A firm that rents test equipment to makers of keypads, remote controls and switch panels needs a three-axis benchtop key force tester. It presses keys at taught points and records force against travel. Most keys need under 50 N; some switches need the full force below.

Each unit goes to a new customer every few weeks, by van, and is set up by people who have never used it. Sooner or later a wrongly taught point drives the probe into a fixture, and that must not end the hire. The firm's technician must be able to change a motor or the force sensor with the frame standing. Loose keys and screws must stay on the work surface.

The tester stands on a bench in a dry room and reports to the customer's computer. Its stop button must work without software.

The maker is a small builder of light machinery. It cannot support moulds or casting tools, and one fitter builds each machine.

| Need | Target or limit |
|---|---|
| Test volume | 300 × 200 × 150 mm |
| Downward force, anywhere in it | 490 N |
| Sample with fixture | 11 kg, 350 mm square, 100 mm tall |
| Existing fixtures | M5 screws on a 40 mm grid |
| Rapid speed | 100 mm/s level, 50 mm/s vertical |
| Force reading | within 0.5 % of range |
| Key travel reading, up to 50 N | within 0.05 mm |
| Space, at every axis position | 750 wide, 800 deep, 750 mm high |
| Mass | 55 kg, for two people |
| Openings to moving drives | closed to a 12 mm test finger |
| Supply | 220 V, 50/60 Hz, 700 W |
| Volume | 150 a year |

---

**What 490 N does to a bench machine**

Keys alone would allow a light frame. The 490 N decides this one. The sample pushes the head up and the table down, so I have two load cases. With the head in mid-travel the beam twists most. With the probe 150 mm sideways and 100 mm fore and aft of the table's centre, the table and its guides see the worst. For a crash I set the Z drive's torque limit to 600 N. Strength at that, with the blow of the turning rotor added, is still to be worked out.

An arm from a single column leaves the sample open on three sides. But for the same beam its far point, 427 mm out, bends about seven times as far as the middle of a 554 mm portal (427³/3 against 554³/48). I take the portal.

Either the gantry or the table can move in Y. A moving gantry needs guides on both sides of the base, driven together, and drags the cables of X and Z with it. A moving table needs one screw and no cable at all. The price is depth: the table's rear edge travels to 64 mm behind the rear panel. From the stop knob to there is about 700 mm, which the bench allows.

The probe stands 200 mm ahead of the beam's box, so the beam is loaded mainly in twist: 98 N·m, half to each end. I make it a closed box behind an open channel that holds the X drive. The box's torsion constant is about 4·(20·93.5)²/(93.5/6 + 93.5/4 + 40/4.5) = 290,000 mm⁴. That gives 49 N·m · 277 mm / (26 GPa · 290,000 mm⁴) = 1.8 mrad, or 0.36 mm at the probe. With the same walls left open the constant falls about thirtyfold and the probe would rise some 10 mm. Two 4 mm dowels, 88 mm apart at each beam end, carry the twist into the columns.

The table is 10 mm aluminium, 420 mm square, on two cheeks that rise beside the Y cover. A steel one would bend a third as much, but it weighs 13.8 kg instead of 4.8 and takes an estimated 47 kg machine past 55. Rims 10 mm high stop loose parts sliding off. An empty grid hole is 4.2 mm wide inside its thread and would let an M2 screw's 3.8 mm head through, so a set screw closes each one and comes out only where a fixture's screw goes in. It bears on nothing, so a nylon patch on its thread keeps it from working loose in the van.

**Three slides, one size of motor**

Z sets the motor. At a 5 mm lead, 490 N needs 490 · 0.005 / (2π · 0.9) = 0.43 N·m. A 100 W servo gives about 0.32. The 200 W size gives 0.64, or 723 N. With a 10 mm lead it would give only 361 N, so Z keeps the 5 mm lead. X and Y carry no test force. Moving 17 kg of table and sample at 1 m/s² takes 17 N of their 361 N, so a smaller motor would do, but one size means a single type of drive for the hire depot to stock. All three screws turn at 600 rpm at rapid speed.

Y runs on two 15 mm rails with four blocks. The worst table position puts 490 · (0.25 + 0.94 + 0.74) = 950 N on one block. X runs on two 12 mm rails 59 mm apart. The lever of 179 mm gives 490 · 179 / 59 / 2 = 740 N a block, plus about 180 N across it. Catalogue static ratings are roughly 5.6 and 3.9 kN. Z has one rail: the probe is 79 mm ahead of the screw and the blocks are 60 mm apart, so each takes 645 N, and another 180 N sideways because the screw stands 22 mm to one side. On every screw a pair of angular-contact bearings fixes the driven end, and the far end floats.

A Z motor in line above its screw would top out at 743 mm, just inside the limit, with its weight high on a moving head. I hang it behind the head and drive the screw by a 1:1 toothed belt. The head then ends at 627 mm. A ball screw can run back, so this motor has a spring brake.

**Letting the probe crash**

The load cell sits directly above the probe, so guide friction stays out of the reading. It gives 0.25 mm at its rated load. A shim sets the probe's collar 0.3 mm under the cell's case, so at 120 % the collar lands and the case takes the rest. The cell is safe to 150 %. A 5 kgf cell serves keys. The 50 kgf one has the same outline, but changing it means shimming and calibrating again.

**Making 150 without moulds**

The long pieces are 6063 extrusions: fascia, sides, bed, columns, beam, Z body and the three covers. In the fascia, sides, bed and beam the screw ports are part of the profile and only need tapping. The seats for rails and screw supports carry 0.8 mm of stock and are milled in one set-up, which spares the fitter most of the aligning; on X and Y the second rail is still set by running the carriage along it. Left and right sides share a die, as do the columns, which still leaves nine dies for 150 machines. Load-bearing blocks and plates are milled from 6061, since none justifies a casting. Decks, trays and boxes are laser-cut and folded. Motors, drives, screws, guides, bearings, switches, chain and signal tower are bought.

**Wires, and the order of building**

Head cables run through a drag chain on the beam, then down inside the left column. In the chain the earth lead lies between the cell's cable and the motor's. The cell's own cable arcs freely from the slide to the head. The stop button's two contacts act through a relay and a contactor, and on the drives' safe torque off. No processor takes part. On the motion board the stop lead's plug has a pitch of 5.08 mm, the contactor's 3.96 mm and all others 2.5 mm, since a contactor plugged in as the fan could stay closed after a stop.

The fitter builds the Y bed first, then puts the cross members, sides and floor tray round it. The gantry is built apart with its left column, lowered in and pushed onto the base's dowels; the right column closes it. The base is wired from above while open, then the decks go in. The table and the sensor come last. The X and Y motors draw back 15.5 mm and lift out through slots in their brackets. The X motor's screws come out through holes in the right column.

**Against the brief**

- Test volume: met, 300 × 200 × 150 mm, with 4 mm of overrun except downward, where the tip just reaches the table.
- 490 N: met by drive and guides on paper, with the 50 kgf cell fitted.
- Sample: 350 mm square is met with 400 mm between the rims, and 100 mm tall with 119 mm under the head. 11 kg is met: centred, its 108 N adds 38 N to the worst Y block's 950 N, against about 5.6 kN.
- M5 grid: met, ten by ten.
- Loose parts: met, by the rims and the set screws in the grid.
- Rapid speeds: met, at 600 rpm.
- Force reading: to be tested; the cell itself is rated 0.03 %.
- Key travel: to be tested. At the worst corner I estimate 0.8 mm of give at 490 N, the head's own not counted: table 0.33, beam 0.25, bed 0.15, columns 0.05. At 49 N that is 0.08 mm, and the 5 kgf cell adds its own 0.25 mm. Both are over the limit until they are mapped on a gauge block and subtracted.
- Space: met without the guard, about 670 wide with the tower, 700 deep and 677 mm high.
- Mass: 47 kg estimated without the guard, to be weighed with it.
- Test finger: met; the widest running slot is 9.5 mm, beside the Y cover.
- Supply: 220 V is met, 700 W not shown. At peak torque each motor gives 1.91 · 62.8 = 120 W at rapid speed, 360 W for all three, and the 24 V supply is 75 W. That leaves 265 W for losses in motors, drives and that supply, which have to be worked out; if they are higher, the drives' torque limits must come down.
- Motor and sensor changes with the frame standing: met.
- Stop circuit, and a crash from above: to be tested, the crash once its strength is worked out.
- Crash sideways: missed at full thrust. X's peak of 1,080 N at the end of the 4.5 mm tip, 8 mm long, gives 1,080 · 8 / 8.9 = 970 MPa and bends it. The M6 stud and the cell above it see a longer lever still. Before release the machine needs a probe that breaks away sideways before either is overloaded and goes back on by hand; the force at which it lets go, and what its seat adds to the key travel reading, have to be tested.
- Volume: no piece needs a mould or a casting tool, but 150 a year is not shown: the nine dies are not costed, and the fitter's hours for each machine have to be worked out.
- Set-up by first-time users: open; it needs a set-up sheet, tried out on people new to the machine.
- Reports to the customer's computer: a 9-pole serial socket is there, its link to be tested; an adapter must go along for computers without such a port.

The work area has no guard, and X and Y can push a hand with 361 N, or 1,080 N at peak; the probe can press one with 600 N. The table sweeps out behind the machine. Before release a clear guard must enclose both, with a door switch wired in with the stop button, so that points are taught with the door shut. It has to fit the space limit and the 8 kg left under 55.

I accept one weak spot: the covers seal nothing against dust or spills. X and Y have no brake, so both must be blocked for the van. The model has no transport lock for this yet; it needs one that a newcomer can't overlook. The model does not yet have the breakaway probe or the guard with its door switch.

design.py (build123d, millimetres) builds the pieces and their assembly, and ends with product, the parts list, where each made piece names the folder of its shop programs. Its other words: bodies: what moves as one, the first standing still; joins: how the copies of a body hold; joints: a tree, each at 0 in the pose drawn; stops: copies that meet at the end of a range; loops: pins that close a linkage; couples: gears, screws, belts and cables; cables: drawn only; order: each copy with the way it comes from, and how far; show: about six seconds of the product at work; limp: a chain's hinge; carries: the load of its use; yearly: how many are made in a year; spec: the ratings, loads, sizes and flows of such a product; drives: what moves each axis; tools: tool points with their payload; unit: two parts of one bought reducer or screw. Part 1 of 5:

FILE: design.py
"""Three-axis benchtop key force tester: a fixed gantry carries X and Z with the load cell, and the table runs in Y."""

import functools
import math

from build123d import *


RIGHT, LEFT, BACK, FORTH, UP, DOWN = (1, 0, 0), (-1, 0, 0), (0, 1, 0), (0, -1, 0), (0, 0, 1), (0, 0, -1)
BOTH = (-1, 1)

# ISO metric coarse threads, medium clearance holes (ISO 273), counterbores, self-clinching nuts
PITCH = {3: 0.5, 4: 0.7, 5: 0.8, 6: 1, 8: 1.25}
CORE = {3: 2.5, 4: 3.3, 5: 4.2, 6: 5, 8: 6.8}
CLEAR = {3: 3.4, 4: 4.5, 5: 5.5, 6: 6.6, 8: 9}
HEAD_ROOM = {3: 6, 4: 7.5, 5: 9.5, 6: 11}
CLINCH_HOLE = {3: 4.2, 4: 5.4}
DOWEL_PRESS, DOWEL_SLIP, DOWEL_L, DOWEL_OUT, LEAD_IN = 3.97, 4.02, 10, 4, 0.5  # seats of ISO 2338 pins 4 m6
SHEET, THIN, THICK = 1.5, 1, 2.5  # each is bent at a radius of its thickness
EDGE_BREAK, BURR_BREAK = 0.2, 0.3  # chamfers where a hand meets a milled edge, and a sawn or laser-cut one

X_TRAVEL, Y_TRAVEL, Z_TRAVEL = 300, 200, 150
HEAD_X, TABLE_Y, SLIDE_Z = -135, 362, 414
PROBE_Y, SLIDE_LOW = 378, 380.5  # Z's travel ends with the tip 0.5 over the table
LIMIT_PAST, OVERRUN, RUNNING_GAP = 10, 4, 1  # a limit switch trips 2 mm past the travel
LOW_LIMIT_PAST, LOW_OVERRUN = 8.2, 0.5  # Z's lower one trips 0.2 past it, and the nut meets its bumper with the tip at the table's face

# Base
FOOT_D, FOOT_H, FOOT_STUD, FOOT_X = 46, 26, 14, 210
BASE_W, BASE_H, FASCIA_D, SIDE_L = 554, 114, 52, 556
DECK_Z, REAR_Y, FASCIA_L = FOOT_H + BASE_H, FASCIA_D + SIDE_L, BASE_W - 2 * SHEET
FASCIA_WALL, BAND_BACK, BAND_H, FACE_H, SLOPE_RUN = 3, 10, 41, 91, 34
FASCIA_PORTS, FASCIA_BOSS = [(15, 5), (5, 88), (32.5, 108)], 4
SLOPE = math.atan2(BASE_H - FACE_H, SLOPE_RUN)
SLOPE_OUT = Vector(0, -math.sin(SLOPE), math.cos(SLOPE))
STOP_X, CONTROL_PITCH, BUTTON_HOLE, STOP_HOLE = 166, 50, 19.5, 16.5
BUTTON_XS = [STOP_X + k * CONTROL_PITCH for k in (-2, -1, 1)]
NUT_ROOM_X, NUT_ROOM, NUT_ROOM_R = STOP_X - CONTROL_PITCH / 2, (3 * CONTROL_PITCH + 31, 31), 6  # behind the controls the screw ports give way to a socket wrench
ROCKER_X, ROCKER_Z, ROCKER_HOLE = 165, 20, (28, 22)
ROCKER_D, ROCKER_TAB, ROCKER_TAB_PITCH = 16, (0.8, 6.3, 10), 10  # four quick-connect tabs 6.3 x 0.8 (IEC 61210)
SIDE_WEB, SIDE_TOP, SIDE_HEAD, SIDE_SLOT_X, SIDE_SLOT = 5, 24, 9, 14, (6, 11, 2, 4)  # T-slot: mouth, chamber, lip, depth
SIDE_RIM, SIDE_LEDGE, SIDE_LEDGE_Z, SIDE_RIB, SIDE_RIB_ZS = 12, 40, 10, (10, 12), (15, 97)
SIDE_PORT_X, SIDE_PORT_ZS, PORT_BOSS, PORT_DEPTH = 10, (30, 82), 6, 14
SIDE_DOWELS = [(6, 14), (6, 98)]  # at each end, into the cross member
TRAY_SCREW_X, TRAY_SCREW_YS, REAR_FOOT_Y = 28, (30, 195, 360, 530), 490
WAY_Y, WAY_Z, WAY, WAY_R = 566, 56, (40, 32), 6  # cable window from the base into each column
CROSS_T, CROSS_TOP, CROSS_WINDOW_X, CROSS_WINDOW_Z, CROSS_R, CROSS_SINK = 15, 110.8, (61, 240), (14, 94), 11, 6.5
CROSS_DIP_W, CROSS_DIP_Z = 40, 8  # behind the rocker the window's sill dips under the mains tabs and their insulated receptacles
CROSS_NOTCHES = [(62, 57), (324, 109)]  # width and floor of the notches that the Y motor and the inner decks are drawn back through
FASCIA_SCREW_XS, PANEL_SCREW_Z, PANEL_SCREW_X = (80, 140), 8.5, 110
DECK_SEAM, DECK_GAP = 131, 0.3
DECK_L, DECK_SKIRT, DECK_END, DECK_SCREW_Z, DECK_SCREW_IN = SIDE_L - 2 * DECK_GAP, 24, 14, 105, 15
TRAY_LIP, TRAY_LIP_L, TRAY_GAP, TRAY_Z = 12, BASE_W - 2 * (SIDE_LEDGE + 2), 0.5, FOOT_H + SHEET
TRAY_ROOT, TRAY_R = TRAY_LIP_L + 2 * SHEET, 2  # the edge's chamfer stops short of the lips
TRAY_FLAT, TRAY_Y = (BASE_W - 2 * (SIDE_RIM + TRAY_GAP), SIDE_L - 2 * TRAY_GAP - 4 * SHEET), FASCIA_D + SIDE_L / 2
VENT, VENT_PITCH, VENT_Y = (30, 4), 9, 85

# Ball screw ends, bearings and motors, alike on all axes; x runs from the fixed bearing's shoulder to the drive
FIXED_BEARING, FAR_BEARING = (10, 22, 6), (8, 16, 5)  # 7900 angular contact, 688
SHIM = 16, 22, 0.5  # DIN 988, picked so that the outer rings stand 0.02 to 0.05 proud of their seat
JOURNAL_L, DRIVE_D, DRIVE_L, FAR_END, CLIP_D, CLIP_T, SEAT_PLAY = 24, 8, 18, 8, 6, 0.7, 0.02  # the E-clip, DIN 6799, lies on the 688's inner ring alone
RELIEF_D, RELIEF_X = 8.4, (11, 13)  # DIN 76-B groove behind the M10x1 thread; it starts inside the bearing, so the locknut lands on the ring
POST_W, POST_T, PASS_D, CAP_T, CAP_SCREW = 30, 16, 18, 4, 11.5
BUMPER, LONG_BUMPER, BUMPER_SUNK, LOCKNUT_L = (17, 24, 10), 12.5, 1, 10
AXIS_H, MOTOR_AT, BRACKET_WALL, BRACKET_FOOT, BRACKET_SINK, BRACKET_WINDOW = 33, 74, 10, 12, 2, 38
BRACKET_SLOT, MOTOR_DRAW = 14, 15.5  # a motor is drawn back so far, and its shaft lifts out through the slot
BRACKET_SCREWS, BRACKET_DOWELS = [(x, y) for x in (28, 50) for y in (-9, 9)], (21, 57)
COUPLING_D, COUPLING_L, COUPLING_AT, COUPLING_SCREWS = 26, 32, 27, [(5, 8.5, 3), (27, 8.5, 3)]
FAR_T, FAR_W, FAR_BODY, FAR_EAR, FAR_SCREW = 12, 42, 27, 19, 17.5
MOTOR_W, MOTOR_L, BRAKE_MOTOR_L, MOTOR_FLANGE, MOTOR_PCD = 60, 67.5, 97, 6.5, 70  # 200 W servo, 60 flange
MOTOR_PILOT, MOTOR_SHAFT, MOTOR_PLUG_H = (50, 3), (11, 30), 13
MOTOR_HOLE = MOTOR_PCD / 2 * math.cos(math.pi / 4)
MOTOR_TORQUE, MOTOR_PEAK, EFFICIENCY = 0.64, 1.91, 0.9
SCREW_D, SCREW_LEAD, SCREW_L = {"X": 12, "Y": 16, "Z": 12}, {"X": 10, "Y": 10, "Z": 5}, {"X": 381, "Y": 288, "Z": 266}
NUT_L, NUT_FLANGE = {"X": 50, "Y": 57, "Z": 40}, 10
NUT = {12: (24, 40, 30, 32, 4), 16: (28, 48, 40, 38, 5)}  # DIN 69051 nut: body, flange, flats, hole circle, screw
# Miniature guides: rail width, height, hole pitch; block width, length, height, clearance, holes along and across, thread depth
MGN12, MGN15 = (12, 8, 25, 27, 34.7, 13, 3, 15, 20, 3.5), (15, 10, 40, 32, 42.1, 16, 4, 20, 25, 4)
RAIL_SINK, BLOCK_SINK, SHOULDER, SHOULDER_EASE, SEAT_STOCK = 4.5, 3.5, 1.5, 0.4, 0.8
SENSOR_L, SENSOR_H, SENSOR_EAR, SENSOR_SCREW, LEAD_HOLE, LEAD_HOLE_AT = 26, 11, 3, 9.5, 10, 23
FLAG_L, FLAG_H, FLAG_FOOT, FLAG_SCREW, FLAG_OVER = 16, 6.5, 15, (4.5, 11), 13

# Y axis and table
Y_AXIS_Z, Y_SHOULDER, BED_T, BED_IN, BED_WALL, BED_LIP, BED_SHELF = 114, 464, 6, 31, 5, 3, 49.5
BED_Z = Y_AXIS_Z - AXIS_H
BED_PORT_X, BED_PORT_ZS, BED_FLOOR, BED_BOSS, BED_PAD = 39, (0, 30), 4, 9, 44
BED_WAY_X, BED_WAY_Y, BED_WAY, WINDOW_R = -49.7, 570, (12, 42), 4.5  # the Y motor's cables go down through two bushes
Y_RAIL_X, Y_RAIL_Y, Y_RAIL_L, Y_BLOCKS = 40, 362, 350, (-55, 23)
SADDLE_Z = BED_Z + BED_SHELF + MGN15[5]
SADDLE_T, SADDLE_W, SADDLE_Y, CHEEK_X, CHEEK_L, SADDLE_SINK = 7, 113, (-78, 45), (61, 73), 80, 2.5
HOUSING_L, HOUSING_W, HOUSING_SCREWS, HOUSING_FLAG = 40, 40, [(x, y) for x in (10, 30) for y in (-10, 10)], 30
Y_COVER_W, Y_COVER_H, Y_COVER_T, Y_COVER_SKIRT, Y_COVER_BEAD = 120, 22, 2.5, 7, 7.5
Y_COVER_SCREW, Y_POST_SCREW = (56, 18.5), (45, 9)  # across, and above the deck
Y_POST_X, Y_POST_T, Y_POST_H, Y_POST_BOLT = (33, 56.8), 12, 23, 38.5
TABLE_W, TABLE_T, TABLE_Z, GRID, GRID_N, TABLE_SCREW, TABLE_SINK = 420, 10, 169, 40, 10, (67, 29), 6.5
TABLE_R = 0.5  # its upright corners
RIM, RIM_SCREWS, RIM_SINK, PLUG_SINK = 10, (-125, 0, 125), 4.2, 0.5
CLAMP_L, CLAMP_W, CLAMP_H, CLAMP_TOE, CLAMP_TIP, CLAMP_SLOT, CLAMP_RELIEF = 100, 18, 12, 25, 5, (18, 50), (10, 88, 2)
CLAMP_SITES = [(-180, 100, 90, 42), (60, 180, 180, 21)]  # grid hole, heading, heel to screw
PAD_X, PAD_Y, PAD, KEY_H, KEY_D = -71, 32, (186, 40, 3), 19, 31
KEYS = [(-69, KEY_D), (-40, 20), (-13, 26), (16, 26), (45, 26), (74, 26)]  # place along the pad, width

# Gantry
COLUMN_W, COLUMN_D, COLUMN_Y, COLUMN_TOP = 28, 90, 500, 489
COLUMN_L = COLUMN_TOP - FOOT_H
COLUMN_RECESS, COLUMN_LINE, COLUMN_CAP_SCREW = (20, 68, 1), 21, 4
COLUMN_IN, COLUMN_OUT, COLUMN_FRONT, COLUMN_BOSS, COLUMN_SCREW_YS, COLUMN_DOWEL_Y = 6, 4, 5, 7, (14, 75), 83
LEFT_WAY, RIGHT_WAY = (78.5, 448, 15, 42), (32, 472, 40, 20)  # cable windows into the beam, inside their rubber edges
COLUMN_NOTCH = 63, 14.5  # width and depth of the notch that the X motor is drawn back into, behind the X cover
BEAM_Z, BEAM_H, BEAM_FRONT, BEAM_LINES = 439, 98, 502, (18, 28, 38)
BEAM_SEAT, BEAM_WALL, BEAM_SILL, BEAM_WEB, BEAM_BACK, BEAM_PAD = 565, 4.5, 3.5, 6, 4, 43
BEAM_REAR = COLUMN_Y + COLUMN_D - BEAM_SEAT
BEAM_PORT_Y, BEAM_PORT_ZS, BEAM_PORT_DEPTH = 10, (-41, -19, 41), 15
BEAM_DOWEL = 20, 44  # two at each end take the test force's twist
BEAM_WAY_X, BEAM_WAY_Y, BEAM_WAY, BEAM_WAY_R, BUSH_WALL, BUSH_GRIP = -252, 13.5, (26, 15), 4.5, 1, 0.15  # the cables' way down from the chain
X_SHOULDER, X_RAIL_Z, X_RAIL_X, X_RAIL_L, X_BLOCKS = 133, 29.5, -16, 420, (-54, 20)
X_COVER_L, X_COVER_H, X_COVER_D, X_COVER_CROWN, X_COVER_T, X_COVER_R, X_COVER_LINE = 598, 77, 13.5, 3.5, 2.5, 5, 26
X_COVER_SCREW, X_COVER_SEAT = (295, 15), 11.5
X_COVER_FIN, X_COVER_CHANNEL, GROOVE = 2, 6.4, (1, 0.4)
CARRIAGE_X, CARRIAGE_H, CARRIAGE_T, CARRIAGE_BOSS, CARRIAGE_GAP, CARRIAGE_FLAG = (-74, 40), 87, 10.5, (38, 40), 32, -47
CARRIAGE_LEDGE, ARM_DOWEL_X = (1.5, 2), 20  # the ledge lies against the master rail's blocks, and two dowels place each arm
ARM_L, ARM_Z, ARM_HEAD, ARM_NECK, ARM_BODY = 80, (28, X_COVER_H / 2 + RUNNING_GAP, BEAM_H / 2 - BEAM_WALL - RUNNING_GAP, 51), 16, 18, 57.5
ARM_SCREW_XS, ARM_SCREW_Z, ARM_SINK, MOUNT_Z, MOUNT_SCREW_X, MOUNT_DOWEL_X = (-35, 0, 35), 33, 18, 45, 9, 34
TOWER_Y, TOWER_Z, TOWER_OUT, TOWER_D, TOWER_FOOT_D, TOWER_PCD = 542, 446, 39, 42, 80, 66
TOWER_STEM, TOWER_PIVOT, TOWER_NECK, TOWER_BASE, TOWER_TIER, TOWER_CAP, TOWER_RING = 17, 31, 43, (61, 100), 42, 5, (26, 29)
TOWER_TOP = TOWER_BASE[1] + 3 * TOWER_TIER + TOWER_CAP
TOWER_SPIGOT, TOWER_SINK, TOWER_TAP, TOWER_TIE, SWIVEL_T, SWIVEL_TAP = (36, 5), 4, 16, (140, 20), 14, 7  # a tie screw holds the tiers, a clamp screw the swivel

# Drag chain
LINK_P, LINK_H, LINK_W, LINK_IN, LINK_BAR, LINK_PIN, LINK_BEND = 25, 22, 34, 25, 2.5, 6, 36
CHAIN_Y, CHAIN_START, CHAIN_END, CHAIN_RISE, CHAIN_R, CHAIN_DROOP = 594, -207, 28, 95, 43, math.radians(22)
CHAIN_Z = BEAM_Z + BEAM_H / 2 + LINK_H / 2
LINKS, LYING = 25, 11  # links in all, and those that never leave the beam
END_L, END_SCREWS, END_SCREW_Y, END_PAD = 15, (0.5, 10.5), 7, 1  # the moving end's pad keeps the last link off the hanger
TONGUE_L, TONGUE_Y, TONGUE_Z, TIE_W, TIE_TOP = 6, (-12, 1.8), (-9.7, -7), 3.6, 6.2  # the cables are tied to a tongue at each end
SHELF_X, SHELF_W, SHELF_DROP, SHELF_SCREWS, SHELF_SCREW_Z = (-230, 250), 24, 22, (-200, -95, 10, 115, 220), 15
HANGER_L, HANGER_W, HANGER_DROP, HANGER_SCREW = 22, 37, 22, (6, 14)

# Z head; y runs from the inside of its back wall, z from the foot of its body
HEAD_Y, HEAD_Z, HEAD_W, HEAD_L, HEAD_D, HEAD_PLATE, HEAD_WALL = 479, 307, 100, 312, 37, 8, 5
HEAD_BEAD, HEAD_SCREW_X, HEAD_SCREW_YS, HEAD_NOSE = 7.5, 46, (-33, 1), 41
Z_COVER_W, Z_COVER_FLAT, Z_COVER_Y, Z_COVER_T, Z_COVER_EDGE, Z_COVER_SCREW = 78, 54, -51, 2.5, 5.5, 15
Z_SCREW, Z_SHOULDER, Z_RAIL_X, Z_RAIL_Z, Z_RAIL_L, Z_BLOCKS, Z_FLAG_X = (22, -22), 265, -25, 148.5, 263, (-30, 30), -1
Z_BLOCK_X, Z_BLOCK_SCREWS, Z_BLOCK_DOWEL, Z_LEAD_HOLES = (-30, 20), (-23, 0, 16), -16.5, (198, 212)
Z_BODY_PAD = Z_SCREW[0] + Z_BLOCK_X[0] - 0.5, HEAD_W / 2 - HEAD_BEAD
Z_MOTOR_Y, Z_MOTOR_Z, MOTOR_PLATE_SCREWS, TENSION = 48, 285, (-28, 0, 28), 2.5
MOTOR_PLATE_W, MOTOR_PLATE_T, MOTOR_PLATE_RIB, MOTOR_PLATE_BAY, MOTOR_PLATE_END = 66, 5, 8, (16, 82), 52
BELT_NOTCH, PULLEY_Z, PULLEY_TEETH, PULLEY_HUB, PULLEY_FACE = (-6, 40, 296), Z_SHOULDER + JOURNAL_L, 30, (22, 8), 10
BELT_PITCH, BELT_W, BELT_T = 3, 9, 1.3  # HTD 237-3M-9
BELT_GUARD = 76, (-42, -39), 16  # the top plate's skirt keeps fingertips from the belt
PULLEY_R = round(PULLEY_TEETH * BELT_PITCH / math.tau - 0.38, 2)
BOX_Y, BOX_Z, BOX_SCREW_Y, BOX_SCREW_ZS, GLAND = (-17, 95), 186, -9, (209, 299), (18, 195, 9)
REAR_GLANDS = {"limits": (-37.5, 264.5), "encoder": (-37.5, 277.5), "motor": (-37.5, 290.5), "earth": (-37.5, 303.5), "cell": (-22, 305)}
GLAND_SLIT, BOX_ROOF, BOX_LIP, BOX_BACK_SCREW_X, BOX_COVER_SCREW = 6.5, HEAD_WALL + DECK_GAP, (8.5, 16), 18, (25, BOX_Y[1], 310)
SLIDE_W, SLIDE_H, SLIDE_T, SLIDE_Y, SLIDE_SCREW, SLIDE_SINK = 108, 103, 10, -63, (48, 44.5), 5.5
WING_Y, WING_RIB = (Z_COVER_Y + Z_COVER_EDGE + RUNNING_GAP, -HEAD_D - RUNNING_GAP), 12
Z_PAD_W, Z_PAD_SINK, Z_BOSS_TOP, Z_PASS_D = 32, 7, 24.5, 15
MOUNT_W, MOUNT_T, MOUNT_TOP, MOUNT_BOTTOM, MOUNT_SHELF, MOUNT_R, MOUNT_SCREW, MOUNT_SINK = 55, 12, -23.5, -118, 11, 4, (19.5, -30), 6
CELL_D, CELL_H, CELL_SOCKET, CASE_SCREW_Z, CASE_SCREW_TURN = 55, 56, 28.5, -6, 27
CELL_BEAM, CELL_TAP, CELL_SLOT, CELL_SHIM = (25, 12, 30), 7.5, 1.5, (6, 12, 0.5)  # S-beam cell with M6 at both ends, which gives 0.25 at its rated load
STOP_GAP = 0.3  # overload stop: the shim is picked so that the probe's collar stands so far under the case
CELL_CAP, CELL_BOSS, CELL_CAP_TAP, CASE_SCREW_TAP, CASE_PLAY = (49, 12), (20, 7.5), 11, 6.5, 0.05
CASE_BORE, CASE_FLOOR, CASE_HOLE, CASE_GAP, CASE_END = 45, 5, 8.5, 0.2, CELL_H - STOP_GAP
CELL_LEAD_X, CELL_LEAD_LOOP = 9.5, (17, 14)  # the cell's lead leaves its fixed end and lies once round it, so the wired case draws off clear of the cell
CELL_CAP_L = CELL_CAP[1] + CELL_BOSS[1]
CELL_TOP = CELL_CAP_L + CELL_SHIM[2]
GX12, GX12_SPOT, GX12_FLANGE, GX12_NOSE, GX12_TAIL = (12, 1), (16, 1.5), (15, 3), 5.5, 7  # GX12 socket: thread and pitch, spot face, flange, lengths
PROBE_STEPS = [(12, 12), (8, 7), (4.5, 8)]
PROBE_STEM, PROBE_STUD = (8, CELL_H - CELL_TOP - CELL_BEAM[2]), (6, 7)
CELL_Y = PROBE_Y - HEAD_Y

# Electrics on the floor tray and in the rear panel
DRIVE, DRIVE_X, DRIVE_YS, DRIVE_EARS = (130, 150, 40), -170, {"X": 150, "Y": 325, "Z": 500}, [(-45, -80), (45, 80)]
DRIVE_PLUGS, DRIVE_PLUG = {"mains": 56, "motor": 22, "control": -16, "encoder": -52}, (12, 24, 14)
SUPPLY, SUPPLY_AT, SUPPLY_SCREWS = (97, 99, 30), (187, 345), [(0, -27.5), (0, 27.5)]
CONTACTOR, CONTACTOR_AT, CONTACTOR_EARS = (45, 58, 57), (195, 440), [(-17.5, -34), (17.5, 34)]
STRIP, STRIP_AT, STRIP_EARS = (60, 22, 18), (190, 503), [(-35, 0), (35, 0)]
FILTER, FILTER_AT, FILTER_EARS = (45, 50, 30), (190, 560), [(-28, 0), (28, 0)]
EARTH_BAR, EARTH_BAR_AT, EARTH_BAR_EARS = (9, 104, 12), (108, 495), [(0, -57.5), (0, 57.5)]
EARTH_WAYS, EARTH_WAY = [7 * (k - 6.5) for k in range(14)], (4, 8)
EAR_T, EARTH_AT, BOND_AT, LUG_T, SERRATED_T, EARTH_NUT_T, STANDOFF, BOARD_T, BOARD_EDGE = 2, (150, 593), (162, 0, 24), 0.8, 0.5, 3.2, 10, 1.6, 5
FASCIA_BOND, SIDE_BOND, DECK_BOND, BED_BOND, BEAM_BOND, HEAD_BOND = (190, 28), (32, 460), (50, -15), (20, EARTH_BAR_AT[1] + EARTH_WAYS[1]), (240, 30), (-37.5, 235)
CLIP_YS, CLIP_Z, CLIP_ROOM = (200, 430), 52, (14.5, 11)
MOTION_BOARD, MOTION_AT, MEASURING_BOARD, MEASURING_AT = (100, 160), (110, 195), (70, 80), (200, 195)
MOTION_PLUGS = {"X drive": (-42, -60), "Y drive": (-42, -38), "Z drive": (-42, -16), "Y front": (-42, 12), "X left": (-42, 26), "X right": (-42, 40), "Y rear": (-42, 54),
                "Z top": (-27, 72), "Z bottom": (-12, 72), "tower": (4, 72), "fan": (18, 72), "supply": (31, 72), "coil": (42, 56), "jog": (42, 34), "link": (42, -14),
                "start": (-27, -72), "pause": (-12, -72), "stop": (8, -72), "reset": (28, -72)}
MEASURING_PLUGS = {"link": (-28, 4), "cell": (0, 33), "travel": (28, 14), "data": (28, -14)}
PANEL_Z, INLET_X, DATA_X, JOG_X, FAN_X = 54, 205, 135, 80, -150
INLET_HOLE, INLET_SCREW, DATA_HOLE, DATA_SCREW, JOG_HOLE = (27.5, 31.5), 18, (20.5, 11.4), 12.5, 16.5  # IEC 60320 C14, D-sub 9 (IEC 60807-3), GX16
DATA_EAR, DATA_DEPTH, JACK_THREAD, JACK_HEAD, JACK_L, JACK_TAP = 3.1, 8.5, (2.85, 0.635), (4.75, 4.8), 6, 4  # its jack posts are 4-40 UNC
FAN, FAN_SCREW, GRILLE_R, GRILLE_PITCH = (60, 15), 25, 28, 7
POWER_D, SIGNAL_D, CELL_CABLE_D, LOW_VOLT_D, LEAD_D, CABLE_BEND = 6, 5, 4.5, 4, 2.5, 3.05


def facing(points, way):
    """A place at each point, with its z axis along way."""
    return [Plane(origin=p, z_dir=way).location for p in points]


def frame(origin, x, z):
    return Plane(origin=origin, x_dir=x, z_dir=z).location


def back(way):
    return -Vector(way)


def sunk(points, way, depth):
    return [Vector(p) + Vector(way) * depth for p in points]


def about(width, middle=0):
    return middle - width / 2, middle + width / 2


def block(x, y, z, mode=Mode.ADD):
    with Locations((sum(x) / 2, sum(y) / 2, sum(z) / 2)):
        Box(abs(x[1] - x[0]), abs(y[1] - y[0]), abs(z[1] - z[0]), mode=mode)


def patch(x, y, radius=0, mode=Mode.ADD):
    size = abs(x[1] - x[0]), abs(y[1] - y[0])
    with Locations((sum(x) / 2, sum(y) / 2)):
        RectangleRounded(*size, radius, mode=mode) if radius else Rectangle(*size, mode=mode)


def outline(points, radius=0, mode=Mode.ADD):
    """A polygon in the sketch, with all its corners rounded."""
    area = sum(a[0] * b[1] - b[0] * a[1] for a, b in zip(points, points[1:] + points[:1]))
    with BuildSketch() as shape:
        Polygon(*(points if area > 0 else points[::-1]), align=None)
        if radius:
            fillet(shape.vertices(), radius)
    add(shape.sketch, mode=mode)


def ease(sketch, corners, radius):
    """Rounds these corners of the sketch."""
    fillet([v for v in sketch.vertices() if any(math.dist((v.X, v.Y), c) < 0.01 for c in corners)], radius)


def end_face(piece, way):
    """The piece's outermost flat face toward way."""
    return piece.faces().filter_by(Axis((0, 0, 0), way)).sort_by(Axis((0, 0, 0), way))[-1]


def break_ends(piece, *ways):
    """Chamfers every edge of the outermost faces toward these ways."""
    chamfer([edge for way in ways for edge in end_face(piece, way).edges()], BURR_BREAK)


def rod(points, way, d, length, mode=Mode.ADD):
    with Locations(*facing(points, way)):
        Cylinder(d / 2, length, align=(Align.CENTER, Align.CENTER, Align.MIN), mode=mode)


def cone(points, way, d0, d1, length, mode=Mode.ADD):
    with Locations(*facing(points, way)):
        Cone(d0 / 2, d1 / 2, length, align=(Align.CENTER, Align.CENTER, Align.MIN), mode=mode)


def drill(points, way, d, depth):
    rod(points, way, d, depth, Mode.SUBTRACT)


def tap(points, way, m, depth):
    """Blind tapped holes, drilled two pitches deeper than their thread."""
    drill(points, way, CORE[m], depth + 2 * PITCH[m])
    drill(points, way, m, depth)


def counterbore(points, way, m, through, sink):
    drill(points, way, CLEAR[m], through)
    drill(points, way, HEAD_ROOM[m], sink)


def countersink(points, way, m, through):
    """For ISO 10642 heads."""
    drill(points, way, CLEAR[m], through)
    cone(points, way, 2.24 * m, m, 0.62 * m, Mode.SUBTRACT)


def break_mouth(points, way, d):
    cone(points, way, d + 2 * BURR_BREAK, d, BURR_BREAK, Mode.SUBTRACT)


def seat(points, way, d, depth):
    """A reamed or bored seat with its lead-in."""
    drill(points, way, d, depth)
    cone(points, way, d + 2 * LEAD_IN, d, LEAD_IN, Mode.SUBTRACT)


def window(centre, across, way, size, radius, depth):
    with BuildSketch(Plane(origin=centre, x_dir=across, z_dir=way)) as opening:
        RectangleRounded(*size, radius)
    extrude(opening.sketch, depth, mode=Mode.SUBTRACT)


def bush_seat(centre, across, way, size, radius, depth):
    """A window that is left this size by its rubber bush."""
    window(centre, across, way, [v + 2 * BUSH_WALL for v in size], radius + BUSH_WALL, depth)


def slots(centres, along, way, length, width, depth):
    with BuildSketch(*[Plane(origin=c, x_dir=along, z_dir=way) for c in centres]) as opening:
        SlotOverall(length, width)
    extrude(opening.sketch, depth, mode=Mode.SUBTRACT)


def keyholes(points, way, edge, distance):
    """Holes for split grommets, each slit to the sheet's edge, so that a cable is laid in with its plugs on."""
    drill(points, way, GLAND[2], SHEET)
    slots(sunk(points, edge, distance), edge, way, 2 * distance, GLAND_SLIT, SHEET)


def flange(corner, out, up, length, leg, t):
    """A square bend and its leg. corner: the middle of the outside corner; out: from the flat toward it; up: along the leg."""
    with BuildSketch(Plane(origin=corner, x_dir=out, z_dir=Vector(out).cross(Vector(up)))) as bend:
        with Locations((-2 * t, 2 * t)):
            Circle(2 * t)
            Circle(t, mode=Mode.SUBTRACT)
        patch((-2 * t, 0), (0, 2 * t), mode=Mode.INTERSECT)
        patch((-t, 0), (2 * t, leg))
    extrude(bend.sketch, length / 2, both=True)


def turned(points, axis=Axis.X, mode=Mode.ADD):
    """Revolves (along, radius) points about X, or (radius, along) points about Z."""
    with BuildSketch(Plane.XZ) as half:
        outline(points)
    revolve(half.sketch, axis, mode=mode)


def square(half, x=0):
    """Four points round the x axis."""
    return [(x, a * half, b * half) for a in BOTH for b in BOTH]


def nut_holes(d, x=0):
    return square(NUT[d][3] / 2 * math.cos(math.pi / 4), x)


def shifted(points, by):
    return [Vector(p) + Vector(by) for p in points]


def rail_holes(guide, length):
    count = (length - guide[2] // 2) // guide[2] + 1
    return [(k - (count - 1) / 2) * guide[2] for k in range(count)]


def block_holes(guide, along, across):
    return [(u + a * guide[7] / 2, v + b * guide[8] / 2) for u in along for v in across for a in BOTH for b in BOTH]


def sensor_holes(places):
    return [p + s * SENSOR_SCREW for p in places for s in BOTH]


def board_holes(size):
    return [(a * (size[0] / 2 - BOARD_EDGE), b * (size[1] / 2 - BOARD_EDGE)) for a in BOTH for b in ((-1, 0, 1) if size == MOTION_BOARD else BOTH)]


def on_tray(at, points, z=0):
    return [(at[0] + x, at[1] + y, z) for x, y in points]


def on_slope(x):
    return x, SLOPE_RUN / 2, (FACE_H + BASE_H) / 2


# Hole patterns that two pieces share
DECK_SPANS = [(Y_COVER_W / 2 + DECK_GAP, DECK_SEAM), (DECK_SEAM + DECK_GAP, BASE_W / 2 - SIDE_TOP - DECK_GAP)]
DECK_SCREW_XS = [x for a, b in DECK_SPANS for x in (a + DECK_SCREW_IN, b - DECK_SCREW_IN)]
DECK_SCREWS = [(s * x, DECK_SCREW_Z) for s in BOTH for x in DECK_SCREW_XS]
DECK_RESTS = [(s * sum(span) / 2, DECK_SCREW_Z) for s in BOTH for span in DECK_SPANS]
FRAME_SCREWS = [(s * x, z) for s in BOTH for x, z in [*((BASE_W / 2 - SIDE_PORT_X, z) for z in SIDE_PORT_ZS), *((BED_PORT_X, BED_Z - FOOT_H + z) for z in BED_PORT_ZS)]]
BED_DOWELS = [(s * (Y_COVER_W - BED_BOSS) / 2, BED_BOSS / 2 - BED_T) for s in BOTH]
FRAME_DOWELS = {"bed": [(x, BED_Z - FOOT_H + z) for x, z in BED_DOWELS], "side": [(s * (BASE_W / 2 - x), z) for s in BOTH for x, z in SIDE_DOWELS]}
PANEL_SCREWS = [(s * x, PANEL_SCREW_Z) for s in BOTH for x in (PANEL_SCREW_X, DECK_SCREW_XS[-1])]
FASCIA_SCREWS = [(s * x, FASCIA_D - CROSS_T / 2, 0) for s in BOTH for x in FASCIA_SCREW_XS]
FRONT_FEET = [(s * FOOT_X, FASCIA_D - CROSS_T / 2, 0) for s in BOTH]
REAR_FEET = [(s * (BASE_W / 2 - TRAY_SCREW_X), FASCIA_D + REAR_FOOT_Y, 0) for s in BOTH]
TRAY_SCREWS = [(s * (BASE_W / 2 - TRAY_SCREW_X), FASCIA_D + y, 0) for s in BOTH for y in TRAY_SCREW_YS]
TRAY_NUTS = [*(p for y in DRIVE_YS.values() for p in on_tray((DRIVE_X, y), DRIVE_EARS)), *on_tray(CONTACTOR_AT, CONTACTOR_EARS), *on_tray(STRIP_AT, STRIP_EARS), *on_tray(FILTER_AT, FILTER_EARS),
             *on_tray(EARTH_BAR_AT, EARTH_BAR_EARS)]
BOARD_POSTS = [*on_tray(MOTION_AT, board_holes(MOTION_BOARD)), *on_tray(MEASURING_AT, board_holes(MEASURING_BOARD))]
INLET_SCREWS, DATA_SCREWS = ([(x + s * half, 0, PANEL_Z) for s in BOTH] for x, half in ((INLET_X, INLET_SCREW), (DATA_X, DATA_SCREW)))
FAN_SCREWS = [(FAN_X + a * FAN_SCREW, 0, PANEL_Z + b * FAN_SCREW) for a in BOTH for b in BOTH]
VENTS = [(k * VENT_PITCH, VENT_Y, 0) for k in range(-8, 17)]
GRILLE = [((FAN_X, 0, PANEL_Z + k * GRILLE_PITCH), 2 * round(math.sqrt(GRILLE_R ** 2 - (k * GRILLE_PITCH) ** 2))) for k in range(-3, 4)]  # middle and length of each slot
Y_SENSORS = [PROBE_Y + SADDLE_Y[0] + HOUSING_FLAG + s * (Y_TRAVEL / 2 + LIMIT_PAST) for s in BOTH]
X_SENSORS = [CARRIAGE_FLAG + s * (X_TRAVEL / 2 + LIMIT_PAST) for s in BOTH]
Z_SENSORS = [SLIDE_LOW - HEAD_Z + z for z in (-LOW_LIMIT_PAST, Z_TRAVEL + LIMIT_PAST)]
Y_POST_YS = [FASCIA_D + Y_POST_T / 2, REAR_Y - Y_POST_T / 2]
TABLE_SCREWS = [(a * TABLE_SCREW[0], b * TABLE_SCREW[1]) for a in BOTH for b in BOTH]
RIM_AT = (TABLE_W - RIM) / 2
RIM_HOLES = [p for s in BOTH for k in RIM_SCREWS for p in ((s * RIM_AT, k), (k, s * RIM_AT))]
GRID_LINES = [(k - (GRID_N - 1) / 2) * GRID for k in range(GRID_N)]
GRID_PLUGS = [(x, y) for x in GRID_LINES for y in GRID_LINES if (x, y) not in [site[:2] for site in CLAMP_SITES]]  # set screws keep loose parts from dropping through
COLUMN_SCREWS = [(y, z) for y in COLUMN_SCREW_YS for z in SIDE_RIB_ZS]
COLUMN_DOWELS = [(COLUMN_DOWEL_Y, z) for z in SIDE_RIB_ZS]
BEAM_SCREWS = [(BEAM_SEAT + BEAM_PORT_Y - COLUMN_Y, BEAM_Z - FOOT_H + z) for z in BEAM_PORT_ZS]
BEAM_DOWELS = [(BEAM_DOWEL[0], s * BEAM_DOWEL[1]) for s in BOTH]
X_MOTOR_AT = BEAM_SEAT - AXIS_H - COLUMN_Y, BEAM_Z - FOOT_H
COLUMN_CAP_SCREWS = [(COLUMN_W - COLUMN_CAP_SCREW, y) for y in (COLUMN_CAP_SCREW, COLUMN_D - COLUMN_CAP_SCREW)]
TOWER_SCREWS = [(TOWER_PCD / 2 * math.cos(math.radians(a)), TOWER_PCD / 2 * math.sin(math.radians(a))) for a in (60, 180, 300)]
HEAD_SCREWS = [(s * HEAD_SCREW_X, y) for s in BOTH for y in HEAD_SCREW_YS]
MOUNT_ZS = [BEAM_Z - HEAD_Z + s * MOUNT_Z for s in BOTH]
SLIDE_SCREWS = [(a * SLIDE_SCREW[0], b * SLIDE_SCREW[1]) for a in BOTH for b in BOTH]
HANGER_X = CHAIN_END - sum(END_SCREWS) / 2
HANGER_Z = CHAIN_Z + CHAIN_RISE - LINK_H / 2 - END_PAD - HEAD_Z
HANGER_SCREWS = [(HANGER_X + s * HANGER_SCREW[0], BOX_Y[1], HANGER_Z - HANGER_SCREW[1]) for s in BOTH]
BOX_BACK_SCREWS = [(s * BOX_BACK_SCREW_X, BOX_Y[1], Z_MOTOR_Z + MOTOR_PLATE_RIB / 2) for s in BOTH]
CASE_SCREW_WAYS = [Vector(FORTH).rotate(Axis.Z, CASE_SCREW_TURN + 90 * k) for k in range(4)]
FAR_SEAT = {axis: BUMPER_SUNK - length for axis, length in SCREW_L.items()}


# Base
def fascia_outline():
    return [(FASCIA_D, 0), (BAND_BACK, 0), (BAND_BACK, BAND_H), (0, BAND_H), (0, FACE_H), (SLOPE_RUN, BASE_H), (FASCIA_D, BASE_H)]


def fascia_profile():
    t = FASCIA_WALL
    inside = [(FASCIA_D, BASE_H - t), (SLOPE_RUN + t * math.tan(SLOPE / 2), BASE_H - t), (t, FACE_H - t * math.tan(math.pi / 4 - SLOPE / 2)), (t, BAND_H + t), (BAND_BACK + t, BAND_H + t), (BAND_BACK + t, t), (FASCIA_D, t)]
    with BuildSketch() as profile:
        outline(fascia_outline() + inside, 0.8)
        with Locations(*FASCIA_PORTS):
            Circle(FASCIA_BOSS)
            Circle(CORE[4] / 2, mode=Mode.SUBTRACT)
    return profile.sketch


def make_fascia():
    with BuildPart() as fascia:
        extrude(Plane.YZ * fascia_profile(), FASCIA_L / 2, both=True)
        drill([on_slope(x) for x in BUTTON_XS], -SLOPE_OUT, BUTTON_HOLE, FASCIA_WALL + 1)
        drill([on_slope(STOP_X)], -SLOPE_OUT, STOP_HOLE, FASCIA_WALL + 1)
        window(Vector(on_slope(NUT_ROOM_X)) - SLOPE_OUT * FASCIA_WALL, RIGHT, -SLOPE_OUT, NUT_ROOM, NUT_ROOM_R, 2 * FASCIA_BOSS)
        window((ROCKER_X, BAND_BACK, ROCKER_Z), RIGHT, BACK, ROCKER_HOLE, 1.6, FASCIA_WALL)
        drill([*FASCIA_SCREWS, (*FASCIA_BOND, 0)], UP, CLEAR[4], FASCIA_WALL)
        drill(FRONT_FEET, UP, CLEAR[8], FASCIA_WALL)
        for s in BOTH:
            drill([(s * FASCIA_L / 2, y, z) for y, z in FASCIA_PORTS], (-s, 0, 0), 4, 10)
    return fascia.part


def make_fascia_cap():
    with BuildPart() as cap:
        with BuildSketch():
            outline(fascia_outline(), 0.8)
            with Locations(*FASCIA_PORTS):
                Circle(CLEAR[4] / 2, mode=Mode.SUBTRACT)
        extrude(amount=SHEET)
    return cap.part


def side_profile(hand):
    """hand: 1 where the base lies toward +x."""
    mouth, chamber, lip, depth = SIDE_SLOT
    web, rib, low, high, head = SIDE_WEB, SIDE_RIB[0], SIDE_RIB_ZS[0] + SIDE_RIB[1] / 2, SIDE_RIB_ZS[1] - SIDE_RIB[1] / 2, BASE_H - SIDE_HEAD
    slot = [(mouth / 2, BASE_H), (mouth / 2, BASE_H - lip), (chamber / 2, BASE_H - lip), (chamber / 2, BASE_H - lip - depth)]
    points = [(0, 0), (SIDE_RIM, 0), (SIDE_RIM, SHEET), (SIDE_LEDGE, SHEET), (SIDE_LEDGE, SIDE_LEDGE_Z), (rib, SIDE_LEDGE_Z), (rib, low), (web, low), (web, high), (rib, high), (rib, head),
              (SIDE_TOP, head), (SIDE_TOP, BASE_H), *((SIDE_SLOT_X + x, z) for x, z in slot), *((SIDE_SLOT_X - x, z) for x, z in slot[::-1]), (0, BASE_H)]
    with BuildSketch() as profile:
        outline([(hand * x, z) for x, z in points], 0.5)
        for z in SIDE_PORT_ZS:
            patch((hand * web, hand * SIDE_PORT_X), about(2 * PORT_BOSS, z))
        with Locations(*[(hand * SIDE_PORT_X, z) for z in SIDE_PORT_ZS]):
            Circle(PORT_BOSS)
            Circle(CORE[6] / 2, mode=Mode.SUBTRACT)
    return profile.sketch


def make_left_side():
    with BuildPart() as side:
        extrude(Plane.XZ * side_profile(1), SIDE_L, dir=BACK)
        break_ends(side, BACK)
        for y, way in ((0, BACK), (SIDE_L, FORTH)):
            drill([(SIDE_PORT_X, y, z) for z in SIDE_PORT_ZS], way, 6, PORT_DEPTH)
            seat([(x, y, z) for x, z in SIDE_DOWELS], way, DOWEL_PRESS, DOWEL_L - 2)
        drill([(0, COLUMN_Y - FASCIA_D + y, z) for y, z in COLUMN_SCREWS], RIGHT, 6, SIDE_RIB[0])
        seat([(0, COLUMN_Y - FASCIA_D + y, z) for y, z in COLUMN_DOWELS], RIGHT, DOWEL_PRESS, SIDE_RIB[0])
        drill([*((TRAY_SCREW_X, y, SHEET) for y in TRAY_SCREW_YS), (*SIDE_BOND, SHEET)], UP, 4, SIDE_LEDGE_Z - SHEET)
        drill([(TRAY_SCREW_X, REAR_FOOT_Y, SHEET)], UP, 8, SIDE_LEDGE_Z - SHEET)
        bush_seat((0, WAY_Y - FASCIA_D, WAY_Z), BACK, RIGHT, WAY, WAY_R, SIDE_WEB)
    return side.part


def make_right_side():
    with BuildPart() as side:
        add(make_left_side())
        mirror(about=Plane.YZ, mode=Mode.REPLACE)
    return side.part


def make_cross_member():
    """Ties the sides and the Y bed together, inside the fascia and inside the rear panel"""
    with BuildPart() as member:
        with BuildSketch(Plane.XZ):
            patch(about(FASCIA_L - 1), (FASCIA_WALL, CROSS_TOP))
            for s in BOTH:
                patch([s * x for x in CROSS_WINDOW_X], CROSS_WINDOW_Z, CROSS_R, Mode.SUBTRACT)
            patch(about(CROSS_DIP_W, ROCKER_X), (CROSS_DIP_Z, CROSS_WINDOW_Z[1]), CROSS_R, Mode.SUBTRACT)
            for width, floor in CROSS_NOTCHES:
                patch(about(width), (floor, 2 * CROSS_TOP), CROSS_R, Mode.SUBTRACT)
        extrude(amount=CROSS_T)
        counterbore([(x, -CROSS_T, z) for x, z in FRAME_SCREWS], BACK, 6, CROSS_T, CROSS_SINK)
        seat([(x, 0, z) for x, z in DECK_SCREWS + DECK_RESTS], FORTH, DOWEL_PRESS, CROSS_T)  # for each deck two pins at the front; a pin and two M3 screws at the rear
        seat([(x, 0, z) for points in FRAME_DOWELS.values() for x, z in points], FORTH, DOWEL_SLIP, CROSS_T)
        drill([(x, 0, z) for x, z in PANEL_SCREWS], FORTH, 4, CROSS_T)
        for points, m in ((FASCIA_SCREWS, 4), (FRONT_FEET, 8)):
            drill(shifted(points, (0, -FASCIA_D, 0)), UP, m, CROSS_WINDOW_Z[0])
    return member.part


def deck_panel(span):
    """Hooks on two pins at the front, lies on one at the rear and is screwed from behind, so that it lifts off the electrics; its skirts bear a leaning hand"""
    width = span[1] - span[0]
    with BuildPart() as panel:
        block(about(width - 4 * SHEET), about(DECK_L - 4 * SHEET), (-SHEET, 0))
        for s in BOTH:
            flange((s * width / 2, 0, 0), (s, 0, 0), DOWN, DECK_L - 8 * SHEET, DECK_SKIRT, SHEET)
            flange((0, s * DECK_L / 2, 0), (0, s, 0), DOWN, width - 4 * SHEET, DECK_END, SHEET)
            drill([(k * (width / 2 - DECK_SCREW_IN), s * DECK_L / 2, DECK_SCREW_Z - BASE_H) for k in BOTH], (0, -s, 0), CLINCH_HOLE[3], SHEET)
        slots([(0, DECK_L / 2, -DECK_END)], UP, FORTH, 2 * (DECK_SCREW_Z - BASE_H + DECK_END) + CLINCH_HOLE[3], CLINCH_HOLE[3], SHEET)
        drill([(-width / 2, *DECK_BOND)], RIGHT, 4, SHEET)
    return panel.part


def make_inner_deck():
    return deck_panel(DECK_SPANS[0])


def make_outer_deck():
    return deck_panel(DECK_SPANS[1])


def make_floor_tray():
    """Carries the electrics, and lets the cooling air in"""
    with BuildPart() as tray:
        with BuildSketch():
            patch(about(TRAY_FLAT[0]), about(TRAY_FLAT[1], TRAY_Y), TRAY_R)
        extrude(amount=SHEET)
        slots(VENTS, BACK, UP, *VENT, SHEET)
        break_ends(tray, DOWN)
        for s, y in zip(BOTH, about(TRAY_FLAT[1], TRAY_Y)):
            block(about(TRAY_ROOT), (y, y - s * SHEET), (0, SHEET))
            flange((0, y + 2 * s * SHEET, 0), (0, s, 0), UP, TRAY_LIP_L, TRAY_LIP, SHEET)
        drill(TRAY_SCREWS, UP, CLEAR[4], SHEET)
        drill(REAR_FEET, UP, CLEAR[8], SHEET)
        drill(TRAY_NUTS, UP, CLINCH_HOLE[4], SHEET)
        drill(BOARD_POSTS, UP, CLINCH_HOLE[3], SHEET)
        drill(on_tray(SUPPLY_AT, SUPPLY_SCREWS), UP, CLEAR[3], SHEET)
        drill([(*EARTH_AT, 0)], UP, 4, SHEET)
    return tray.part


def make_rear_panel():
    """Mains inlet, data and jog sockets at the right, fan grille at the left"""
    with BuildPart() as panel:
        block(about(BASE_W), (0, SHEET), (0, BASE_H - 2 * SHEET))
        chamfer([e for way in (FORTH, BACK) for e in end_face(panel, way).edges().sort_by(Axis.Z)[:-1]], BURR_BREAK)
        for middle, length in GRILLE:
            slots([middle], RIGHT, BACK, length, VENT[1], SHEET)
        chamfer([e for wire in end_face(panel, BACK).inner_wires() for e in wire.edges()], BURR_BREAK)
        flange((0, SHEET, BASE_H), UP, FORTH, BASE_W, CROSS_T + SHEET - DECK_GAP, SHEET)
        drill([(x, 0, z) for x, z in PANEL_SCREWS] + FAN_SCREWS, BACK, CLEAR[4], SHEET)
        drill([(x, 0, z) for x, z in DECK_SCREWS], BACK, CLEAR[3], SHEET)
        drill(INLET_SCREWS, BACK, CLINCH_HOLE[3], SHEET)
        drill([(JOG_X, 0, PANEL_Z)], BACK, JOG_HOLE, SHEET)
        drill([BOND_AT], BACK, 4, SHEET)
        window((INLET_X, 0, PANEL_Z), RIGHT, BACK, INLET_HOLE, 2, SHEET)
        window((DATA_X, 0, PANEL_Z), RIGHT, BACK, DATA_HOLE, 2, SHEET)
        slots([(DATA_X, 0, PANEL_Z)], RIGHT, BACK, 2 * DATA_SCREW + DATA_EAR, DATA_EAR, SHEET)
    return panel.part


# Ball screw supports
def fixed_seat(at, way, across):
    """The bearing pair's seat and the cap's four threads."""
    place = frame(at, way, across)
    drill([at], way, PASS_D, POST_T)
    seat([at], way, FIXED_BEARING[1], 2 * FIXED_BEARING[2] + SHIM[2])
    tap([(place * Pos(p)).position for p in square(CAP_SCREW)], way, 3, 7)


def far_seat(at, way, through):
    """The floating bearing's bore under the bumper's recess."""
    drill([at], way, BUMPER[1], BUMPER_SUNK)
    seat(sunk([at], way, BUMPER_SUNK), way, FAR_BEARING[1], through - BUMPER_SUNK)

def make_motor_bracket():
    """Holds the fixed bearings of X or Y in line with the motor's pilot"""
    with BuildPart() as bracket:
        with BuildSketch(Plane.XY.offset(-AXIS_H)) as foot:
            patch((0, MOTOR_AT), about(POST_W))
            patch((MOTOR_AT - BRACKET_WALL, MOTOR_AT), about(POST_W + 12))
            ease(foot, [(MOTOR_AT - BRACKET_WALL, y) for y in about(POST_W)], 5.5)
        extrude(amount=BRACKET_FOOT)
        block((0, POST_T), about(POST_W), about(POST_W + 10, -5))
        block((MOTOR_AT - BRACKET_WALL, MOTOR_AT), about(MOTOR_W), about(MOTOR_W))
        fixed_seat((0, 0, 0), RIGHT, UP)
        drill([(MOTOR_AT, 0, 0)], LEFT, BRACKET_WINDOW, BRACKET_WALL)
        seat([(MOTOR_AT, 0, 0)], LEFT, MOTOR_PILOT[0], MOTOR_PILOT[1] + 0.5)
        block((MOTOR_AT - BRACKET_WALL, MOTOR_AT), about(BRACKET_SLOT), (0, MOTOR_W / 2), Mode.SUBTRACT)
        drill(square(MOTOR_HOLE, MOTOR_AT), LEFT, 4, BRACKET_WALL)
        counterbore([(x, y, BRACKET_FOOT - AXIS_H) for x, y in BRACKET_SCREWS], DOWN, 4, BRACKET_FOOT, BRACKET_SINK)
        seat([(x, 0, -AXIS_H) for x in BRACKET_DOWELS], UP, DOWEL_SLIP, BRACKET_FOOT)
    return bracket.part


def make_bearing_cap():
    """Clamps the outer rings and carries a bumper"""
    with BuildPart() as cap:
        with BuildSketch(Plane.YZ):
            RectangleRounded(POST_W, POST_W, 2)
            Circle(PASS_D / 2, mode=Mode.SUBTRACT)
        extrude(amount=-CAP_T)
        drill([(-CAP_T, 0, 0)], RIGHT, BUMPER[1], BUMPER_SUNK)
        drill(square(CAP_SCREW), LEFT, CLEAR[3], CAP_T)
    return cap.part


def make_end_support():
    """Carries the floating bearing of X or Y"""
    with BuildPart() as support:
        block((-FAR_T, 0), about(FAR_W), (-AXIS_H, FAR_EAR - AXIS_H))
        block((-FAR_T, 0), about(FAR_BODY), (-AXIS_H, POST_W / 2))
        far_seat((0, 0, 0), LEFT, FAR_T)
        drill([(-FAR_T / 2, s * FAR_SCREW, -AXIS_H) for s in BOTH], UP, CLEAR[4], FAR_EAR)
    return support.part


def nut_seat(at, way, across, d, depth):
    place = frame(at, way, across)
    seat([at], way, NUT[d][0], depth)
    tap([(place * Pos(p)).position for p in nut_holes(d)], way, NUT[d][4], 11.5)


def make_flag():
    """Its blade runs through the limit switches' slots"""
    with BuildPart() as flag:
        block(about(FLAG_L), (1.5 * THIN, FLAG_FOOT), (0, THIN))
        flange((0, -THIN / 2, 0), FORTH, UP, FLAG_L, FLAG_H, THIN)
        drill([(s * FLAG_SCREW[0], FLAG_SCREW[1], 0) for s in BOTH], UP, CLEAR[3], THIN)
    return flag.part


# Y axis
def bed_profile(stock=0):
    """stock: what the extrusion has on the seats of the rails and of the screw's supports, which are milled in one set-up."""
    half, wall, seat_z, rail = Y_COVER_W / 2, BED_IN + BED_WALL, BED_SHELF + stock, Y_RAIL_X - MGN15[0] / 2
    lip = SADDLE_Z - BED_Z - RUNNING_GAP
    with BuildSketch() as profile:
        patch((-wall, wall), (-BED_T, 0))
        patch((-half, half), (-BED_T, BED_FLOOR - BED_T))
        patch(about(BED_PAD), (-BED_T, stock))
        for s in BOTH:
            shoulder = rail - SHOULDER_EASE * (s < 0)
            outline([(s * x, z) for x, z in [(BED_IN, 0), (wall, 0), (wall, BED_SHELF - BED_T), (half, BED_SHELF - BED_T), (half, lip), (half - BED_LIP, lip), (half - BED_LIP, BED_SHELF), (rail + MGN15[0] + 1, BED_SHELF),
                                             *([(rail + MGN15[0] + 1, seat_z)] if stock else []), (shoulder, seat_z), (shoulder, BED_SHELF + SHOULDER), (BED_IN, BED_SHELF + SHOULDER)]])
            patch((s * (half - BED_LIP), s * half), (-BED_T, BED_SHELF))
            patch((s * (half - BED_BOSS), s * half), (-BED_T, BED_BOSS - BED_T))
            for z in BED_PORT_ZS:
                patch((s * wall, s * BED_PORT_X), about(2 * PORT_BOSS, z))
        with Locations(*[(s * BED_PORT_X, z) for s in BOTH for z in BED_PORT_ZS]):
            Circle(PORT_BOSS)
            Circle(CORE[6] / 2, mode=Mode.SUBTRACT)
    return profile.sketch


def make_y_bed():
    """A trough for screw and motor, between two closed chambers that carry the rails and resist the table's twist; only its lips stand above the deck."""
    along = lambda points, z=0: [(x, y - FASCIA_D, z) for x, y in points]
    with BuildPart() as bed:
        extrude(Plane.XZ * bed_profile(), SIDE_L, dir=BACK)
        for y, way in ((0, BACK), (SIDE_L, FORTH)):
            drill([(s * BED_PORT_X, y, z) for s in BOTH for z in BED_PORT_ZS], way, 6, PORT_DEPTH)
            seat([(x, y, z) for x, z in BED_DOWELS], way, DOWEL_PRESS, DOWEL_L - 2)
        drill(along([(s * Y_RAIL_X, Y_RAIL_Y + u) for s in BOTH for u in rail_holes(MGN15, Y_RAIL_L)], BED_SHELF), DOWN, 3, BED_T)
        drill(along([(s * Y_POST_BOLT, y) for s in BOTH for y in Y_POST_YS], BED_SHELF), DOWN, 4, BED_T)
        drill(along([(v, Y_SHOULDER + u) for u, v in BRACKET_SCREWS] + [(s * FAR_SCREW, Y_SHOULDER + FAR_SEAT["Y"] - FAR_T / 2) for s in BOTH] + [BED_BOND]), DOWN, 4, BED_T)
        seat(along([(0, Y_SHOULDER + u) for u in BRACKET_DOWELS]), DOWN, DOWEL_PRESS, BED_T)
        drill(along([(0, y) for y in sensor_holes(Y_SENSORS)]), DOWN, 3, BED_T)
        drill(along([(0, y - LEAD_HOLE_AT) for y in Y_SENSORS]), DOWN, LEAD_HOLE, BED_T)
        for z, way, depth in ((BED_SHELF, DOWN, BED_T), (-BED_T, UP, BED_T + PORT_BOSS)):
            bush_seat((BED_WAY_X, BED_WAY_Y - FASCIA_D, z), RIGHT, way, BED_WAY, WINDOW_R, depth)
    return bed.part


def make_saddle():
    """Lies on the four blocks; its wings pass under the cover's skirts, and its cheeks carry the table"""
    top = TABLE_Z - SADDLE_Z
    with BuildPart() as saddle:
        with BuildSketch() as plan:
            patch(about(SADDLE_W), SADDLE_Y)
            patch(about(2 * CHEEK_X[1]), about(CHEEK_L))
            ease(plan, [(x, y) for x in about(SADDLE_W) for y in about(CHEEK_L)], 3.5)
        extrude(amount=SADDLE_T)
        for s in BOTH:
            block([s * x for x in CHEEK_X], about(CHEEK_L), (0, top))
        tap([(x, y, top) for x, y in TABLE_SCREWS], DOWN, 6, 14.5)
        counterbore([(x, y, SADDLE_T) for y, x in block_holes(MGN15, Y_BLOCKS, about(2 * Y_RAIL_X))], DOWN, 3, SADDLE_T, SADDLE_SINK)
        counterbore([(v, SADDLE_Y[0] + u, SADDLE_T) for u, v in HOUSING_SCREWS], DOWN, 5, SADDLE_T, SADDLE_SINK)
    return saddle.part


def make_nut_housing():
    """Hangs the Y nut under the saddle"""
    top, bottom = SADDLE_Z - Y_AXIS_Z, FLAG_OVER - AXIS_H
    with BuildPart() as housing:
        block((0, HOUSING_L), about(HOUSING_W), (bottom, top))
        nut_seat((0, 0, 0), RIGHT, UP, SCREW_D["Y"], HOUSING_L)
        tap([(x, y, top) for x, y in HOUSING_SCREWS], DOWN, 5, 13)
        tap([(HOUSING_FLAG + s * FLAG_SCREW[0], -FLAG_SCREW[1], bottom) for s in BOTH], UP, 3, 6)
    return housing.part


def y_cover_profile():
    half, top = Y_COVER_W / 2, Y_COVER_H
    right = [(half - Y_COVER_BEAD, top - Y_COVER_T), (half - Y_COVER_BEAD, top - Y_COVER_SKIRT), (half, top - Y_COVER_SKIRT), (half, top)]
    with BuildSketch() as profile:
        outline(right + [(-x, z) for x, z in right[::-1]], 1)
    return profile.sketch


def make_y_cover():
    with BuildPart() as cover:
        extrude(Plane.XZ * y_cover_profile(), SIDE_L / 2, both=True)
        for s in BOTH:
            tap([(k * Y_COVER_SCREW[0], s * SIDE_L / 2, Y_COVER_SCREW[1]) for k in BOTH], (0, -s, 0), 3, 8)
    return cover.part


def make_y_end_plate():
    with BuildPart() as plate:
        with BuildSketch():
            patch(about(Y_COVER_W), (DECK_GAP, Y_COVER_H), 1)
            for (x, z), m in ((Y_COVER_SCREW, 3), (Y_POST_SCREW, 4)):
                with Locations((-x, z), (x, z)):
                    Circle(CLEAR[m] / 2, mode=Mode.SUBTRACT)
        extrude(amount=SHEET)
    return plate.part


def make_cover_post():
    """Stands on the bed's shelf against its lip, and takes an end plate's lower screw"""
    with BuildPart() as post:
        block([x - Y_POST_BOLT for x in Y_POST_X], about(Y_POST_T), (0, Y_POST_H))
        drill([(0, 0, 0)], UP, CLEAR[4], Y_POST_H)
        drill([(Y_POST_SCREW[0] - Y_POST_BOLT, -Y_POST_T / 2, DECK_Z + Y_POST_SCREW[1] - BED_Z - BED_SHELF)], BACK, 4, Y_POST_T)
    return post.part


def make_table():
    with BuildPart() as table:
        with BuildSketch():
            RectangleRounded(TABLE_W, TABLE_W, TABLE_R)
            with GridLocations(GRID, GRID, GRID_N, GRID_N):
                Circle(5 / 2, mode=Mode.SUBTRACT)
            with Locations(*RIM_HOLES):
                Circle(4 / 2, mode=Mode.SUBTRACT)
        extrude(amount=TABLE_T)
        chamfer([*end_face(table, UP).edges(), *end_face(table, DOWN).outer_wire().edges()], EDGE_BREAK)
        counterbore([(x, y, TABLE_T) for x, y in TABLE_SCREWS], DOWN, 6, TABLE_T, TABLE_SINK)
    return table.part


def rim_strip(length):
    with BuildPart() as strip:
        block(about(length), about(RIM), (0, RIM))
        counterbore([(x, 0, RIM) for x in RIM_SCREWS], DOWN, 4, RIM, RIM_SINK)
    return strip.part


def make_long_rim():
    return rim_strip(TABLE_W)


def make_short_rim():
    return rim_strip(TABLE_W - 2 * RIM)
